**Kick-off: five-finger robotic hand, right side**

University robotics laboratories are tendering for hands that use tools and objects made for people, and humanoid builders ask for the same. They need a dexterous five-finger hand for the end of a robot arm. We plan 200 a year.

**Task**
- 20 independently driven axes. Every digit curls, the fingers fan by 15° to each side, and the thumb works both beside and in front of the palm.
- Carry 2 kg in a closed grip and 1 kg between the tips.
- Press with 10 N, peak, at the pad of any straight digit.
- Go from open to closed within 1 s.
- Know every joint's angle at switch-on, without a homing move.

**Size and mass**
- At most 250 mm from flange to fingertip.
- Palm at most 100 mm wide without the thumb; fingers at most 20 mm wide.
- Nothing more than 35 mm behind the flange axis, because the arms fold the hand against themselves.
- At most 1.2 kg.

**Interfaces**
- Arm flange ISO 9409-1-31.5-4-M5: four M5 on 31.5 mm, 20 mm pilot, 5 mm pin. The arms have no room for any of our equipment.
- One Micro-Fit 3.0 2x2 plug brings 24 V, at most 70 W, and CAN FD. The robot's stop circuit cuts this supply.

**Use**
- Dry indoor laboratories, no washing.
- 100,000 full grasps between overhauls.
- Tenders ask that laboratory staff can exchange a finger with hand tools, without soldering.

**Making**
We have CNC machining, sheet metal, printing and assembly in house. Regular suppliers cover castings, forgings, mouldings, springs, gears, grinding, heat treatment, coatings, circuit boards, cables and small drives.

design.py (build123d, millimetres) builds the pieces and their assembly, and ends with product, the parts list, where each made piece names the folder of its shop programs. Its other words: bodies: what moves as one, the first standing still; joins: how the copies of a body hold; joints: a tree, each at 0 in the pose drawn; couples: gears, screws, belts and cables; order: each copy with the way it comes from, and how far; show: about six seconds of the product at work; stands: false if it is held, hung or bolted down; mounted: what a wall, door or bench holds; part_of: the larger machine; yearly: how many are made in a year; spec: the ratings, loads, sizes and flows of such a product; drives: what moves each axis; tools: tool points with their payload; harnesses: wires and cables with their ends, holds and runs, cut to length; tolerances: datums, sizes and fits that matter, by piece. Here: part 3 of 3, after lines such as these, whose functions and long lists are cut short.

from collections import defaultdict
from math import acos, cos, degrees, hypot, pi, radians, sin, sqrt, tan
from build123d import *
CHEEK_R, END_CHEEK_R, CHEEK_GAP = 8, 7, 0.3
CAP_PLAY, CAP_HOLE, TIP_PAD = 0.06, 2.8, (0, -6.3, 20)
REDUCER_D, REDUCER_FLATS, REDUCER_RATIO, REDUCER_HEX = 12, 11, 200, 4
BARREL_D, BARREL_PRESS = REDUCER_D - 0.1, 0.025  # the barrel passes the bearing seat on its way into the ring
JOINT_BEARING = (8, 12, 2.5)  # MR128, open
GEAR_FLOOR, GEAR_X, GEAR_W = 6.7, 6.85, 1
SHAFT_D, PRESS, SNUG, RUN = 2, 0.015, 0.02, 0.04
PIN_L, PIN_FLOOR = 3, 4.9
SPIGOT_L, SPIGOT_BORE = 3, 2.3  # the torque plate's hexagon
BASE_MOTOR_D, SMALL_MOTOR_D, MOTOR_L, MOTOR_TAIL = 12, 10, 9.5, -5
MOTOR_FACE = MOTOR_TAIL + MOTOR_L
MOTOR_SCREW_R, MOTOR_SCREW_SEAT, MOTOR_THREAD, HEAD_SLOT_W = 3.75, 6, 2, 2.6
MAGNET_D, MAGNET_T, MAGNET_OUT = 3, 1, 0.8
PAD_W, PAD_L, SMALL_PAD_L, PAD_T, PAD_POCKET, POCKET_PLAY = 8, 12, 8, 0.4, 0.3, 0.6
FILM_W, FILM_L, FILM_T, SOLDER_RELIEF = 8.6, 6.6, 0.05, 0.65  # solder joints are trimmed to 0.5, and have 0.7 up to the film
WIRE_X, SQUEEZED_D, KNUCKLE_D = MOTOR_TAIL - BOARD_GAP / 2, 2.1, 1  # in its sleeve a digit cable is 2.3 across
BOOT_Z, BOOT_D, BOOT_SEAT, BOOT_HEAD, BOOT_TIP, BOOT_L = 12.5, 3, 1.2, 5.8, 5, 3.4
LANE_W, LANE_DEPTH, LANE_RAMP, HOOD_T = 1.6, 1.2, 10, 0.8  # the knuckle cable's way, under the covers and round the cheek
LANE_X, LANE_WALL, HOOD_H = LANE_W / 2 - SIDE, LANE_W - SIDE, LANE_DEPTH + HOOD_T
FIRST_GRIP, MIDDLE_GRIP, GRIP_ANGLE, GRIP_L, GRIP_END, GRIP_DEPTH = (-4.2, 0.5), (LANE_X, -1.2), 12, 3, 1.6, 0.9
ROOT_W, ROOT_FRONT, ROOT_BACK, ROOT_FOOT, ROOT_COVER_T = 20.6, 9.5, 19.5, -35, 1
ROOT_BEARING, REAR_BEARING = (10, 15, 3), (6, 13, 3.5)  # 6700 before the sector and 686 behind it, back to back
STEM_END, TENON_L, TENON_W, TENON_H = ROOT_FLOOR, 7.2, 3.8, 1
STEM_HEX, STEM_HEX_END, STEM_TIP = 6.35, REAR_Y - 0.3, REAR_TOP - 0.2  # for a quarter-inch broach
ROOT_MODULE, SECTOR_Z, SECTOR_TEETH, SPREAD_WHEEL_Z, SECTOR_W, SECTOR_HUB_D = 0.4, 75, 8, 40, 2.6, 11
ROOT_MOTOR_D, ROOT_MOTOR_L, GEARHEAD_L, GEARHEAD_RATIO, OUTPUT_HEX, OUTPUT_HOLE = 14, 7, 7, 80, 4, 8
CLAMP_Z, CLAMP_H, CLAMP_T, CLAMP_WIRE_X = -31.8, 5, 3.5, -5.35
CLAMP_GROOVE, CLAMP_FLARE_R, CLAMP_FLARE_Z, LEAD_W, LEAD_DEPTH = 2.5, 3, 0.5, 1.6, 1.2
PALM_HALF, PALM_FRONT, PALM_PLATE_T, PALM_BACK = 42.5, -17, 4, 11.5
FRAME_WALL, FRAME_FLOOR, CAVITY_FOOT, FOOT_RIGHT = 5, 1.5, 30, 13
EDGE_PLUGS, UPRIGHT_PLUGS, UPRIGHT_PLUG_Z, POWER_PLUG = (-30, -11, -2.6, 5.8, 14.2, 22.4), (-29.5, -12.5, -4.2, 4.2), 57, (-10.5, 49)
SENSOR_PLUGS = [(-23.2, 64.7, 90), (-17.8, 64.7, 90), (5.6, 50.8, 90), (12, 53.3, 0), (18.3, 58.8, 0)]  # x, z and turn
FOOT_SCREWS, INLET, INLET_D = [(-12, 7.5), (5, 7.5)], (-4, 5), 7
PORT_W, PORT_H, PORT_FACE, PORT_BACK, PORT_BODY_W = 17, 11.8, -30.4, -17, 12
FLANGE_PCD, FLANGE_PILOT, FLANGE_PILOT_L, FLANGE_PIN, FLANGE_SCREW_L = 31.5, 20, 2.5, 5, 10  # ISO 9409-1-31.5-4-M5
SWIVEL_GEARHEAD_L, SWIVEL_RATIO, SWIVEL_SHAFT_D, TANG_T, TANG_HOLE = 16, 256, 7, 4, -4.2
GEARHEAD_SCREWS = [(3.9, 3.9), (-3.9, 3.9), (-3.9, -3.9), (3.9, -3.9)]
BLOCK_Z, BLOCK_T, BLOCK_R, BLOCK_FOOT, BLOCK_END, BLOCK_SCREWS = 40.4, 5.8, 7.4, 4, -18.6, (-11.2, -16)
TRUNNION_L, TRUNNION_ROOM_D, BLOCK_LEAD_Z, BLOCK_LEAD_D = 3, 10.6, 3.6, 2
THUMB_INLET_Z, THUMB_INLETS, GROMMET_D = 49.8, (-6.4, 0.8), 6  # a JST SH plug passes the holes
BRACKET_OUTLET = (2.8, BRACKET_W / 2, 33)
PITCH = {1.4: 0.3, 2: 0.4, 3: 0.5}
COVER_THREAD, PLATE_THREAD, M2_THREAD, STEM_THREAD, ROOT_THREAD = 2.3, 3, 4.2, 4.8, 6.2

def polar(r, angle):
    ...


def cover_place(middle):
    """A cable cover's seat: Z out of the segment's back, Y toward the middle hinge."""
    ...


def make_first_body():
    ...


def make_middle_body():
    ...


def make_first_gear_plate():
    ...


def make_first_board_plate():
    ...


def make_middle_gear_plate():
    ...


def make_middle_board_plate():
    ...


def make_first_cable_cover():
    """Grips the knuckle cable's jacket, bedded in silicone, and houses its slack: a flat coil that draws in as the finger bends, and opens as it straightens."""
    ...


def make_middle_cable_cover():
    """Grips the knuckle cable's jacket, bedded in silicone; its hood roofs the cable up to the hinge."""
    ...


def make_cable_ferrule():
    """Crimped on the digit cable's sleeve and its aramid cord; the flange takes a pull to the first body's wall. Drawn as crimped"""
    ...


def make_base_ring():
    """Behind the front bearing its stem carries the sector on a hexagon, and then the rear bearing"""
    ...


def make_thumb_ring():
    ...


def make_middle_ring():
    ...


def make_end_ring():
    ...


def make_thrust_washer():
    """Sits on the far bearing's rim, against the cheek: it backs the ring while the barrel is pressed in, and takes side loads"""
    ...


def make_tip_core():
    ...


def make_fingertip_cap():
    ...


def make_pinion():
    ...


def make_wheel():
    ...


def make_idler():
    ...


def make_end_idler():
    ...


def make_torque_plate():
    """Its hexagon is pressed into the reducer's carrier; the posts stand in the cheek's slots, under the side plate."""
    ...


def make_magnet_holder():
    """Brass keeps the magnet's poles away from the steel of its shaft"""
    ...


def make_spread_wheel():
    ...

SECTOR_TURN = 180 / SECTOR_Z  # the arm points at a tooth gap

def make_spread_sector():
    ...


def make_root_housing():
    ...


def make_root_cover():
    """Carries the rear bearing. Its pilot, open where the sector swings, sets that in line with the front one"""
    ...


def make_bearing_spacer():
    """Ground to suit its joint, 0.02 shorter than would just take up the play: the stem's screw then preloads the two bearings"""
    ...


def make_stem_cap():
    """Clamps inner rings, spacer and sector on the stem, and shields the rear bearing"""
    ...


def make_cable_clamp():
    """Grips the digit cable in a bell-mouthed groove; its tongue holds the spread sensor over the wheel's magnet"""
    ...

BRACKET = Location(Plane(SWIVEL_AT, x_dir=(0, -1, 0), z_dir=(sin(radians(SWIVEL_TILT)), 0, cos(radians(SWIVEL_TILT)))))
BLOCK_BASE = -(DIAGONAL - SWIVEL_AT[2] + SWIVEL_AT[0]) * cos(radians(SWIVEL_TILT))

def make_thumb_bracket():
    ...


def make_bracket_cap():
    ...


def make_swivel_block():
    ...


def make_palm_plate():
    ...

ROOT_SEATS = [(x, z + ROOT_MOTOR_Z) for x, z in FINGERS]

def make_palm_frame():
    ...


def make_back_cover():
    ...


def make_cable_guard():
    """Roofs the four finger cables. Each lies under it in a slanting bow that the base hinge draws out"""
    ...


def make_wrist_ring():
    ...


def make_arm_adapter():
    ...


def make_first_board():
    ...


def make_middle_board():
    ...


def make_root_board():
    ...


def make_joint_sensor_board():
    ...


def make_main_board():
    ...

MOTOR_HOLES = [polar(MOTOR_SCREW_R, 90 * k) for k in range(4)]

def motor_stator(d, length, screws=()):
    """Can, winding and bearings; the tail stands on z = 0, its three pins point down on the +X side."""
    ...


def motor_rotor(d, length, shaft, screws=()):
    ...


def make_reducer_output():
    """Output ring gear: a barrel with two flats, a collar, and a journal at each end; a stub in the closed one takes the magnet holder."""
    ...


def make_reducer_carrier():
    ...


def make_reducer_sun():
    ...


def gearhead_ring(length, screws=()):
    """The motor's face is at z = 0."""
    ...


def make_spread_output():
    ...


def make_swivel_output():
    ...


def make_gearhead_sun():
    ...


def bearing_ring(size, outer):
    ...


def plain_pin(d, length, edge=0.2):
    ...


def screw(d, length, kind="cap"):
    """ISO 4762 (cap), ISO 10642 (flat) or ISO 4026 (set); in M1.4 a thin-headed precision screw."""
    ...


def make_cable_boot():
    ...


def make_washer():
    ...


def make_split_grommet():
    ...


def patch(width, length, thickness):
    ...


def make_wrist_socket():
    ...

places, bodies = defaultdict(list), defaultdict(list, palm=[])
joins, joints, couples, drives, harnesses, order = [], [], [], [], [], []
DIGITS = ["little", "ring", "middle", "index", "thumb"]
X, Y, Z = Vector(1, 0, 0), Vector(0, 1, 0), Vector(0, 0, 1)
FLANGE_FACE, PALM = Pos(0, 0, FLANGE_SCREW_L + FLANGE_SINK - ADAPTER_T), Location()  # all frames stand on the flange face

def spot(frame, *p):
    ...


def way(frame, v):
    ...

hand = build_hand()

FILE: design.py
# ================================================================ Wiring
# 24 V, 3 A: from the arm, through the wrist socket and a 3.15 A fuse. The arm's stop circuit cuts it, and with it every drive.
# 12 V, 5 A: the main board's converter. All twenty axes draw 3.6 A at rated torque and speed, and 2 A while every tip presses with 10 N.
#   A digit cable carries 0.47 A at rated torque and speed, 0.44 A stalled at peak torque; a root cable 0.25 and 0.5 A; a knuckle cable 0.1 A.
#   Slow fuses: 1 A for each digit cable (AWG28), 0.5 A for each root cable (AWG32), 0.25 A for each knuckle cable (AWG36) and for the sensor leads.
#   200 uF and a 13 V clamp take the braking energy.
# Windings at rated and at peak torque: base 0.27 and 0.61 A, middle 0.15 and 0.33 A, end 0.09 and 0.16 A; 9.9 V at rated torque and 13700 rpm.
#   Driving at rated torque, a first segment gives off 1.4 W with warm windings and its board, and warms by 25 K.
#   Building up 10 N at a straight finger's tip takes 3.4 W in the windings. At rest the gears' friction no longer works against the motors,
#   so the current is halved: that grip lasts, at 1.4 W in all. The board's thermistor cuts the current back at 55 C.
# 3.3 V: a converter on each driver board and on the main board, for controller, sensors and transceivers.
# Base and middle motor, their two rotor and two hinge sensors: first board, on the digit cable.
# End motor, its rotor and hinge sensor: middle board, on the knuckle cable.
# Spread or swivel motor and its rotor sensor: root board, on the root cable. That joint's own angle: joint sensor board, on the sensor lead.
# Each motor's pins are soldered into its own bridge's board. A digit's cables are soldered to its boards before these go in. There are no brakes and no fan.
BUS, SENSOR_NETS = ["+12V", "GND", "RS485_A", "RS485_B"], ["+3V3", "GND", "ANGLE"]
CORES = {"digit": ("AWG28 165-strand hard copper-alloy", "AWG32 65-strand hard copper-alloy"), "root": ("AWG32", "AWG32")}  # supply pair, data pair
KNUCKLE_CABLE = "4xAWG36 white FEP miniature robot cable"
DIGIT_LEADS, ROOT_LEADS, SENSOR_LEADS = (35, 37, 45, 58, 41), (21, 24, 35, 51, 23), (30, 32, 51, 56, 46)  # free lengths in the palm
BASE_LOOP, THUMB_LOOP, SWIVEL_LOOP, KNUCKLE_LOOP = 90, 68, 47, 64.3
BASE_BOW = [(-5.3, 25, -24), (-3, 33, -16), (3, 35.5, -3), (5, 35.5, 9), (2, 33.5, 17.5), (-4, 26, 16.5), (-6, 17, 13.2)]  # under the guard
KNUCKLE_COIL = [(-2.6, 4), (1.4, 6), (5.6, 3.9), (7.3, -1.5), (5.4, -7.7), (0, -10), (-5, -7.7), (LANE_X, -2), (LANE_X, 8)]  # in the first cover
BOOT_TAIL, KNUCKLE_TAILS, OUTLET_TAIL, SENSOR_TAIL = 4.1, (8.2, 5.4), 15, 5  # from a grip to its board


def bus_cable(name, digit_name, after, ends, holds, runs, amps):
    """Two twisted pairs, supply and data; the first end is the fused one. Between two holds they lie outside, in a silicone sleeve that both holds grip.
    The digit cable's cores are high-flex wire of 0.025 strands, hard-drawn copper alloy of 800 MPa; soft copper may not take its place.
    The knuckle cable is a star quad of 25-strand copper alloy cores, 0.28 across, in an FEP jacket that slides in its lane."""
    tag = f"{digit_name.upper()}_" if "main" in ends else ""
    nets = [f"{tag}{name.upper()}_12V>+12V", "GND", *(f"{tag}{net}>{net}" if tag else net for net in BUS[2:])]
    cores = [(net, pin, colour, amps if pin < 3 else 0.03) for pin, (net, colour) in enumerate(zip(nets, ("white", "grey", "white-grey", "grey-white")), 1)]
    first, last = ends
    harness = {"name": f"{digit_name} {name} cable", "after": after, "ends": ends, "holds": holds}
    if name == "knuckle":
        harness["runs"] = runs
        harness["cables"] = [{"kind": KNUCKLE_CABLE, "d": KNUCKLE_D, "from": first, "to": last,
                              "cores": [[net, str(pin), str(pin), colour, load] for net, pin, colour, load in cores]}]
    else:
        harness["runs"] = [{"via": run, "cover": "white sleeve" if run[0] in holds and run[-1] in holds else "twisted"} for run in runs]
        harness["wires"] = [[net, f"{first}.{pin}", f"{last}.{pin}", f"{CORES[name][pin > 2]} PTFE flex {colour}", load] for net, pin, colour, load in cores]
    harnesses.append(harness)


def sensor_lead(name, after, ends, holds, run):
    nets = ["SENSOR_3V3>+3V3", "GND", f"{name.upper()}_ANGLE>ANGLE"]
    harnesses.append({"name": f"{name} sensor lead", "after": after, "ends": ends, "holds": holds, "runs": [{"via": run, "cover": "twisted"}],
                      "wires": [[net, f"main.{pin}", f"sensor.{pin}", f"AWG32 PTFE flex {colour}", 0.015]
                                for pin, (net, colour) in enumerate(zip(nets, ("orange", "black", "blue")), 1)]})


def grip(copy, frame, at, along):
    return {"by": copy, "at": spot(frame, *at), "along": way(frame, along), "after": copy}


def led(frame, *points):
    return [spot(frame, *p) for p in points]


def main_plug(number, after):
    return {"board": "Main board-1", "ref": f"J{number}", "keyed": "numbered sleeves", "after": after}


def wire_digit(index, name, part):
    frame, middle, (first_board, middle_board) = part["frame"], part["at_middle"], part["boards"]
    pads, before_boards = {"board": first_board, "ref": "J1", "out": way(frame, Y)}, f"@{name} middle segment"
    root, sensor = ({"board": part[key], "ref": "J1"} for key in ("root_board", "sensor"))
    boot = grip(part["ferrule"], frame, (WIRE_X, CHEEK_R, BOOT_Z), Y) | {"after": f"@{name} cable end"}
    (u, v), (along, across), seat = FIRST_GRIP, polar(1, GRIP_ANGLE), frame * cover_place(False)
    coil = led(seat, *((-x, y, LANE_DEPTH / 2) for x, y in KNUCKLE_COIL))
    bus_cable("knuckle", name, before_boards,
              {"first": {**pads, "ref": "J2", "out": way(frame, (0.3, 0.8, 0.4))}, "middle": {"board": middle_board, "ref": "J1", "out": way(middle, (0, 0.9, -0.3))}},
              {"lower": grip(part["covers"][0], seat, (-u, v, KNUCKLE_D / 2), (-across, along, 0)),
               "upper": grip(part["covers"][1], middle * cover_place(True), (*MIDDLE_GRIP, KNUCKLE_D / 2), -Y)},
              [["first", KNUCKLE_TAILS[0], "lower"], ["lower", KNUCKLE_LOOP, *coil, "upper"], ["upper", KNUCKLE_TAILS[1], "middle"]], 0.1)
    if name == "thumb":
        inlets = [grip(copy, BRACKET, (x, BLOCK_BASE - FRAME_WALL / 2, THUMB_INLET_Z), Y) for copy, x in zip(part["inlets"], THUMB_INLETS)]
        outlet = grip(part["outlet"], BRACKET * Pos(BRACKET_OUTLET), (0, -FRAME_WALL / 2, 0), Y)
        bus_cable("digit", name, before_boards, {"main": main_plug(6, "@thumb unit"), "first": pads}, {"inlet": inlets[0], "boot": boot},
                  [["main", DIGIT_LEADS[index], *led(PALM, (16, -3, 78), (26, -1.5, 79)), "inlet"],
                   ["inlet", THUMB_LOOP, *led(BRACKET, (-8, 0, 50), (-6, 13, 49), (5, 20, 47), (14.5, 12, 45.5)), "boot"], ["boot", BOOT_TAIL, "first"]], 0.75)
        bus_cable("root", name, part["root_board"], {"main": main_plug(7, "@thumb unit"), "root": root | {"out": way(BRACKET, Z)}},
                  {"inlet": inlets[1], "outlet": outlet},
                  [["main", ROOT_LEADS[index], spot(PALM, 27, -6.5, 76), "inlet"],
                   ["inlet", SWIVEL_LOOP, *led(BRACKET, (0.8, 0, 49), (0.8, 10, 46), (1.5, 16, 40), (2.5, 14, 33.7)), "outlet"], ["outlet", OUTLET_TAIL, "root"]], 0.25)
        sensor_lead(name, part["sensor"], {"main": main_plug(12 + index, "@thumb unit") | {"fitted_in_place": True}, "sensor": sensor | {"out": way(BRACKET, -Y)}}, {},
                    ["main", SENSOR_LEADS[index], *led(PALM, (21, 7, 61), (28, 1, 69)),
                     *led(BRACKET, *((0, y, BLOCK_Z + BLOCK_LEAD_Z) for y in (-17, BLOCK_BASE, -6))), "sensor"])
        return
    (x, z), fitted, top = ROOT_SEATS[index], f"@{name} clamp", ROOT_BACK + ROOT_COVER_T
    clamp, groove = (grip(part["clamp"], frame, (u, top + depth / 2, CLAMP_Z), Z) | {"after": fitted} for u, depth in ((CLAMP_WIRE_X, SQUEEZED_D), (0, LEAD_DEPTH)))
    bus_cable("digit", name, before_boards, {"main": main_plug(8 + index, fitted), "first": pads}, {"clamp": clamp, "boot": boot},
              [["main", DIGIT_LEADS[index], *led(PALM, (UPRIGHT_PLUGS[index], 9, 61), (x + CLAMP_WIRE_X, 12, z - 20)), "clamp"],
               ["clamp", BASE_LOOP, *led(frame, *BASE_BOW), "boot"],
               ["boot", BOOT_TAIL, "first"]], 0.75)
    bus_cable("root", name, part["root_board"], {"main": main_plug(2 + index, fitted), "root": root | {"out": [0, 0, -1]}}, {},
              [["main", ROOT_LEADS[index], *led(PALM, (x, -7, z - 19), (x, -11.2, z - 13)), "root"]], 0.25)
    u, v, turn = SENSOR_PLUGS[index]
    sensor_lead(name, part["sensor"], {"main": main_plug(12 + index, fitted), "sensor": sensor | {"out": [0, 0, -1]}}, {"clamp": groove},
                ["main", SENSOR_LEADS[index], *led(PALM, (u, 7, v + 2), (x, 11.5, z - 18)), "clamp", SENSOR_TAIL, "sensor"])


for number, name in enumerate(DIGITS):
    wire_digit(number, name, hand[name])
harnesses.append({
    "name": "wrist leads", "after": "@wrist",
    "ends": {"socket": {"on": "Wrist socket-1", "by": "lead", "at": spot(PALM, PORT_BACK, 0, 9), "out": [1, 0, 0], "row": [0, 1, 0], "pitch": 1.8},
             "main": {"board": "Main board-1", "ref": "J1", "fitted_in_place": True}},
    "runs": [["socket", 60, *led(PALM, (-9, 3, 9.5), (*INLET, 16), (*INLET, 29), (-7, 10, 39), (POWER_PLUG[0], 12, 45)), "main"]],
    "wires": [[net, f"socket.{pin}", f"main.{pin}", f"{size} silicone {colour}", amps] for pin, (net, size, colour, amps) in enumerate(
        [("+24V", "AWG22", "red", 3), ("GND", "AWG22", "black", 3), ("CAN_H", "AWG26", "yellow", 0.05), ("CAN_L", "AWG26", "green", 0.05)], 1)]})


def pose(spread=0, swivel=0, **bends):
    """Joint values: each digit's base, middle and end angle, the fingers' fan and the thumb's swivel."""
    move = {f"{name} {joint}": angle for name in DIGITS for joint, angle in zip(("base", "mid", "end"), bends.get(name, (0, 0, 0)))}
    return {**move, **{f"{name} spread": spread * (i - 1.5) / 1.5 for i, name in enumerate(DIGITS[:4])}, "thumb swivel": swivel}


def copies(name, piece):
    return [place * piece for place in places[name]]


if __name__ == "__main__":
    assembly = Compound(children=[
        *copies("Palm frame", make_palm_frame()),  # Palm frame
        *copies("Palm plate", make_palm_plate()),  # Palm plate
        *copies("Back cover", make_back_cover()),  # Back cover
        *copies("Cable guard", make_cable_guard()),  # Cable guard
        *copies("Wrist ring", make_wrist_ring()),  # Wrist ring
        *copies("Arm adapter", make_arm_adapter()),  # Arm adapter
        *copies("Wrist socket", make_wrist_socket()),  # Wrist socket
        *copies("Main board", make_main_board()),  # Main board
        *copies("Root housing", make_root_housing()),  # Root housing
        *copies("Root cover", make_root_cover()),  # Root cover
        *copies("Cable clamp", make_cable_clamp()),  # Cable clamp
        *copies("Spread sector", make_spread_sector()),  # Spread sector
        *copies("Spread wheel", make_spread_wheel()),  # Spread wheel
        *copies("Root board", make_root_board()),  # Root board
        *copies("Joint sensor board", make_joint_sensor_board()),  # Joint sensor board
        *copies("Thumb bracket", make_thumb_bracket()),  # Thumb bracket
        *copies("Bracket cap", make_bracket_cap()),  # Bracket cap
        *copies("Swivel block", make_swivel_block()),  # Swivel block
        *copies("Base ring", make_base_ring()),  # Base ring
        *copies("Thumb ring", make_thumb_ring()),  # Thumb ring
        *copies("Bearing spacer", make_bearing_spacer()),  # Bearing spacer
        *copies("Stem cap", make_stem_cap()),  # Stem cap
        *copies("Thrust washer", make_thrust_washer()),  # Thrust washer
        *copies("Finger first body", make_first_body()),  # Finger first body
        *copies("First gear plate", make_first_gear_plate()),  # First gear plate
        *copies("First board plate", make_first_board_plate()),  # First board plate
        *copies("First cable cover", make_first_cable_cover()),  # First cable cover
        *copies("First board", make_first_board()),  # First board
        *copies("Middle ring", make_middle_ring()),  # Middle ring
        *copies("Finger middle body", make_middle_body()),  # Finger middle body
        *copies("Middle gear plate", make_middle_gear_plate()),  # Middle gear plate
        *copies("Middle board plate", make_middle_board_plate()),  # Middle board plate
        *copies("Middle cable cover", make_middle_cable_cover()),  # Middle cable cover
        *copies("Middle board", make_middle_board()),  # Middle board
        *copies("End ring", make_end_ring()),  # End ring
        *copies("Fingertip core", make_tip_core()),  # Fingertip core
        *copies("Fingertip cap", make_fingertip_cap()),  # Fingertip cap
        *copies("Pinion", make_pinion()),  # Pinion
        *copies("Idler", make_idler()),  # Idler
        *copies("End idler", make_end_idler()),  # End idler
        *copies("Wheel", make_wheel()),  # Wheel
        *copies("Torque plate", make_torque_plate()),  # Torque plate
        *copies("Magnet holder", make_magnet_holder()),  # Magnet holder
        *copies("Base motor stator", motor_stator(BASE_MOTOR_D, MOTOR_L, MOTOR_HOLES)),  # Base motor stator
        *copies("Base motor rotor", motor_rotor(BASE_MOTOR_D, MOTOR_L, GEAR_X + GEAR_W - MOTOR_FACE, MOTOR_HOLES)),  # Base motor rotor
        *copies("Small motor stator", motor_stator(SMALL_MOTOR_D, MOTOR_L, MOTOR_HOLES)),  # Small motor stator
        *copies("Small motor rotor", motor_rotor(SMALL_MOTOR_D, MOTOR_L, GEAR_X + GEAR_W - MOTOR_FACE, MOTOR_HOLES)),  # Small motor rotor
        *copies("Root motor stator", motor_stator(ROOT_MOTOR_D, ROOT_MOTOR_L)),  # Root motor stator
        *copies("Root motor rotor", motor_rotor(ROOT_MOTOR_D, ROOT_MOTOR_L, 3.2)),  # Root motor rotor
        *copies("Reducer output", make_reducer_output()),  # Reducer output
        *copies("Reducer carrier", make_reducer_carrier()),  # Reducer carrier
        *copies("Reducer sun", make_reducer_sun()),  # Reducer sun
        *copies("Spread gearhead ring", gearhead_ring(GEARHEAD_L)),  # Spread gearhead ring
        *copies("Spread gearhead output", make_spread_output()),  # Spread gearhead output
        *copies("Spread gearhead sun", make_gearhead_sun()),  # Spread gearhead sun
        *copies("Swivel gearhead ring", gearhead_ring(SWIVEL_GEARHEAD_L, GEARHEAD_SCREWS)),  # Swivel gearhead ring
        *copies("Swivel gearhead output", make_swivel_output()),  # Swivel gearhead output
        *copies("Swivel gearhead sun", make_gearhead_sun()),  # Swivel gearhead sun
        *copies("Joint bearing outer ring", bearing_ring(JOINT_BEARING, True)),  # Joint bearing outer ring
        *copies("Joint bearing inner ring", bearing_ring(JOINT_BEARING, False)),  # Joint bearing inner ring
        *copies("Root bearing outer ring", bearing_ring(ROOT_BEARING, True)),  # Root bearing outer ring
        *copies("Root bearing inner ring", bearing_ring(ROOT_BEARING, False)),  # Root bearing inner ring
        *copies("Rear bearing outer ring", bearing_ring(REAR_BEARING, True)),  # Rear bearing outer ring
        *copies("Rear bearing inner ring", bearing_ring(REAR_BEARING, False)),  # Rear bearing inner ring
        *copies("Encoder magnet", plain_pin(MAGNET_D, MAGNET_T)),  # Encoder magnet
        *copies("Idler pin", plain_pin(SHAFT_D, PIN_L)),  # Idler pin
        *copies("Cable ferrule", make_cable_ferrule()),  # Cable ferrule
        *copies("Cable boot", make_cable_boot()),  # Cable boot
        *copies("Split grommet", make_split_grommet()),  # Split grommet
        *copies("Thermal pad", patch(PAD_W, PAD_L, -PAD_T)),  # Thermal pad
        *copies("Small thermal pad", patch(PAD_W, SMALL_PAD_L, -PAD_T)),  # Small thermal pad
        *copies("Insulating film", patch(FILM_W, FILM_L, FILM_T)),  # Insulating film
        *copies("Screw M1.4x3", screw(1.4, 3)),  # Screw M1.4x3
        *copies("Screw M1.4x7", screw(1.4, 7)),  # Screw M1.4x7
        *copies("Screw M1.4x8", screw(1.4, 8)),  # Screw M1.4x8
        *copies("Screw M2x5", screw(2, 5)),  # Screw M2x5
        *copies("Screw M2x6", screw(2, 6)),  # Screw M2x6
        *copies("Screw M2x8", screw(2, 8)),  # Screw M2x8
        *copies("Screw M2x16", screw(2, 16)),  # Screw M2x16
        *copies("Screw M2x20", screw(2, 20)),  # Screw M2x20
        *copies("Screw M3x6", screw(3, 6)),  # Screw M3x6
        *copies("Screw M3x8", screw(3, 8)),  # Screw M3x8
        *copies("Screw M3x10", screw(3, 10)),  # Screw M3x10
        *copies("Screw M5x10", screw(5, FLANGE_SCREW_L)),  # Screw M5x10
        *copies("Washer", make_washer()),  # Washer
        *copies("Countersunk screw M2x6", screw(2, 6, "flat")),  # Countersunk screw M2x6
        *copies("Set screw M3x6", screw(3, 6, "set")),  # Set screw M3x6
    ])

HARD, SOFT, GEAR_STEEL = "aluminium 7075-T6", "aluminium 6061-T6", "alloy steel 42CrMo4"
CLEAR_ANODISED, GREY_ANODISED, DARK = "anodised aluminium", "#a19e95 anodised aluminium", "#45443f"
MADE = {
    (SOFT, CLEAR_ANODISED): ["Palm frame", "Back cover", "Wrist ring", "Arm adapter", "Root cover", "Cable clamp", "First cable cover", "Middle cable cover",
                             "Fingertip core"],
    (SOFT, DARK + " anodised aluminium"): ["Palm plate"],
    (HARD, CLEAR_ANODISED): ["Root housing", "Thumb bracket", "Bracket cap", "Swivel block", "Finger first body", "Finger middle body", "First gear plate",
                             "First board plate", "Middle gear plate", "Middle board plate"],
    (HARD, GREY_ANODISED): ["Base ring", "Thumb ring", "Middle ring", "End ring"],
    ("stainless steel 303", "steel"): ["Bearing spacer", "Stem cap"],
    ("PA12", "#c6c8ca plastic"): ["Cable guard"],
    ("acetal (POM)", "black plastic"): ["Thrust washer"],
    (GEAR_STEEL, "blackened steel"): ["Pinion", "Wheel", "Spread sector", "Spread wheel", "Torque plate"],
    ("phosphor bronze", "bronze"): ["Idler", "End idler"],
    ("brass C260", "brass"): ["Cable ferrule"],
    ("brass C360", "brass"): ["Magnet holder"],
    ("rubber NBR", DARK + " plastic"): ["Fingertip cap"],
    ("FR4", "green plastic"): ["Main board", "Root board", "First board", "Middle board", "Joint sensor board"]}


def unit(name, sold_as, finish, **grams):
    return {f"{name} {part.replace('_', ' ')}": {"bought": sold_as, "material": "steel", "finish": finish, "grams": g} for part, g in grams.items()}


pieces = {name: {"folder": name.lower().replace(" ", "_"), "material": material, "finish": finish} for (material, finish), names in MADE.items() for name in names}
# Gears and idler pins run in PTFE grease. Bending drives: 600 to 1, and 0.83 (spur gears) x 0.6 (reducer) = 0.5 efficient
pieces |= unit("Base motor", "brushless motor 12 x 9.5, 12 V, 2.6 mN m, 6 mN m peak, 5.5 mN m/A, 7.4 ohm, knurled shaft 2, solder pins", "steel", stator=4.2, rotor=1.9)
pieces |= unit("Small motor", "brushless motor 10 x 9.5, 12 V, 1.5 mN m, 3.4 mN m peak, 5.5 mN m/A, 13.6 ohm, knurled shaft 2, solder pins", "steel", stator=2.9, rotor=1.4)
pieces |= unit("Root motor", "flat brushless motor 14 x 7, 12 V, 3.2 mN m, 7.5 mN m peak, 11 mN m/A, 17 ohm, knurled shaft 2, solder pins", "steel", stator=4.2, rotor=2)
pieces |= unit("Reducer", f"compound planetary reducer 12 mm, {REDUCER_RATIO} to 1, 0.5 N m, 1.1 N m peak, case-hardened, greased", "steel", output=3.6, carrier=2.2, sun=0.3)
pieces |= unit("Spread gearhead", "compound planetary gearbox 14 x 7, 80 to 1, 0.15 N m, 0.35 N m peak", "steel", ring=3.3, output=3, sun=0.15)
pieces |= unit("Swivel gearhead", "planetary gearbox 14 x 16, 256 to 1, 0.5 N m, 1.1 N m peak, ball bearing output", "steel", ring=7.5, output=7, sun=0.15)
pieces |= unit("Joint bearing", "ball bearing MR128 8 x 12 x 2.5", "steel", outer_ring=0.45, inner_ring=0.25)
pieces |= unit("Root bearing", "ball bearing 6700 10 x 15 x 3", "steel", outer_ring=0.9, inner_ring=0.5)
pieces |= unit("Rear bearing", "ball bearing 686 6 x 13 x 3.5", "steel", outer_ring=1.3, inner_ring=0.6)
for name, holes, face, depth in (("Swivel gearhead ring", GEARHEAD_SCREWS, SWIVEL_GEARHEAD_L, PLATE_THREAD),
                                 ("Base motor stator", MOTOR_HOLES, MOTOR_L, MOTOR_THREAD), ("Small motor stator", MOTOR_HOLES, MOTOR_L, MOTOR_THREAD)):
    pieces[name]["threads"] = [{"male": False, "d": 1.4, "pitch": PITCH[1.4], "from": [x, y, face], "to": [x, y, face - depth]} for x, y in holes]
pieces |= {f"Screw M1.4x{length}": {"bought": f"thin-head precision screw M1.4 x {length}, class 10.9, thread lock", "material": "steel", "finish": "blackened steel",
                                    "threads": [{"male": True, "d": 1.4, "pitch": PITCH[1.4], "from": [0, 0, 0], "to": [0, 0, -length]}]} for length in (3, 7, 8)}
# These screws, the countersunk and the set screw are set with thread lock too; the standard names leave it out
pieces |= {f"Screw {size}": {"bought": f"ISO4762 {size}", "finish": "blackened steel"} for size in ("M2x5", "M2x6", "M2x8", "M2x16", "M2x20", "M3x6", "M3x8", "M3x10")}
pieces |= {
    "Countersunk screw M2x6": {"bought": "ISO10642 M2x6"},
    "Set screw M3x6": {"bought": "ISO4026 M3x6"},
    "Screw M5x10": {"bought": "ISO4762 M5x10", "finish": "blackened steel", "hosted": True},  # into the arm's flange
    "Washer": {"bought": "large washer M2, 2.2 x 7 x 0.8", "material": "steel", "finish": "steel", "grams": 0.2},
    "Idler pin": {"bought": "ISO2338 2x3"},
    "Encoder magnet": {"bought": "MAGNET 3x1"},  # magnetised across its diameter
    "Cable boot": {"bought": "bell-mouthed bend relief, bore 2.3, 3.4 long", "material": "rubber", "finish": "#cdc9bd plastic", "grams": 0.03},
    "Split grommet": {"bought": "slit sleeve grommet, bore 2.1, hole 6", "material": "rubber", "finish": "#cdc9bd plastic", "grams": 0.2},
    "Thermal pad": {"bought": "self-adhesive insulating thermal pad 8 x 12 x 0.5", "material": "rubber", "finish": "grey plastic", "grams": 0.1},  # drawn squeezed
    "Small thermal pad": {"bought": "self-adhesive insulating thermal pad 8 x 8 x 0.5", "material": "rubber", "finish": "grey plastic", "grams": 0.07},
    "Insulating film": {"bought": "self-adhesive polyester insulating tape 0.05, cut 8.6 x 6.6", "material": "PET", "finish": "clear", "grams": 0.01},
    "Wrist socket": {"bought": "panel socket for Micro-Fit 3.0 2x2, keyed and latching, 5 A, with leads", "material": "PA6", "finish": "#eee8d8 plastic", "grams": 3}}

# The two press fits that carry a hinge's torque
tolerances = {name: {"features": [{"at": [0, -BARREL_D / 2, 0], "size": "H7"}, *({"at": [0, 0, side * REDUCER_FLATS / 2], "place": 0.01} for side in (-1, 1))]}
              for name in ("Base ring", "Thumb ring", "Middle ring", "End ring")}
tolerances["Torque plate"] = {"features": [{"at": [*polar((REDUCER_HEX + PRESS) / 2, 30 + 60 * k), -SPIGOT_L / 2], "place": 0.01} for k in range(6)]}
# The sector slides onto its hexagon by hand
tolerances["Base ring"]["features"] += [{"at": [x, (STEM_END + STEM_HEX_END) / 2, z], "place": 0.01} for x, z in (polar((STEM_HEX - RUN) / 2, 30 + 60 * k) for k in range(6))]
tolerances["Spread sector"] = {"features": [{"at": [*polar(STEM_HEX / 2, SECTOR_TURN + 60 * k), SECTOR_W / 2], "place": 0.015} for k in range(6)]}

GRIP, PINCH = (62, 72, 50), (0, 96, 54)
product = {
    "name": "Five-finger dexterous robot hand",
    "yearly": 200,
    "pieces": pieces,
    "bodies": dict(bodies),
    "joins": joins,
    "joints": joints,  # a finger has its whole spread only when its neighbours move with it
    "couples": couples,
    "drives": drives,
    "tools": [{"on": "Palm plate-1", "at": spot(PALM, 0, PALM_FRONT, 90), "payload_kg": 2},  # in a closed grip; 1 kg between the five tips
              *({"on": part["cap"], "at": spot(part["at_tip"], *TIP_PAD), "payload_kg": 0.2} for part in hand.values())],
    "harnesses": harnesses,
    "tolerances": tolerances,
    "order": order,
    "show": [{"move": pose(spread=15, swivel=90), "seconds": 1.2},
             {"move": pose(swivel=11, index=PINCH, thumb=(44, 0, 0)), "seconds": 1.4},
             {"move": pose(spread=6, swivel=70), "seconds": 1},
             {"move": pose(swivel=55, little=GRIP, ring=GRIP, middle=GRIP, index=GRIP, thumb=(30, 40, 40)), "seconds": 1.4},
             {"move": pose(), "seconds": 1.2}],
    "stands": False,
    "part_of": "robot arm",
    "mounted": ["Arm adapter-1"],  # by four M5 screws and the arm's dowel
    "spec": {"grams": 930,
             "size": [None, None, 225], "volts": 24, "watts": 70,
             "mates": [["Arm adapter-1", "PCD 31.5"]],
             "loads": [{"on": part["cap"], "newtons": 10, "way": way(part["at_tip"], Y), "at": spot(part["at_tip"], *TIP_PAD)} for part in hand.values()]},
}
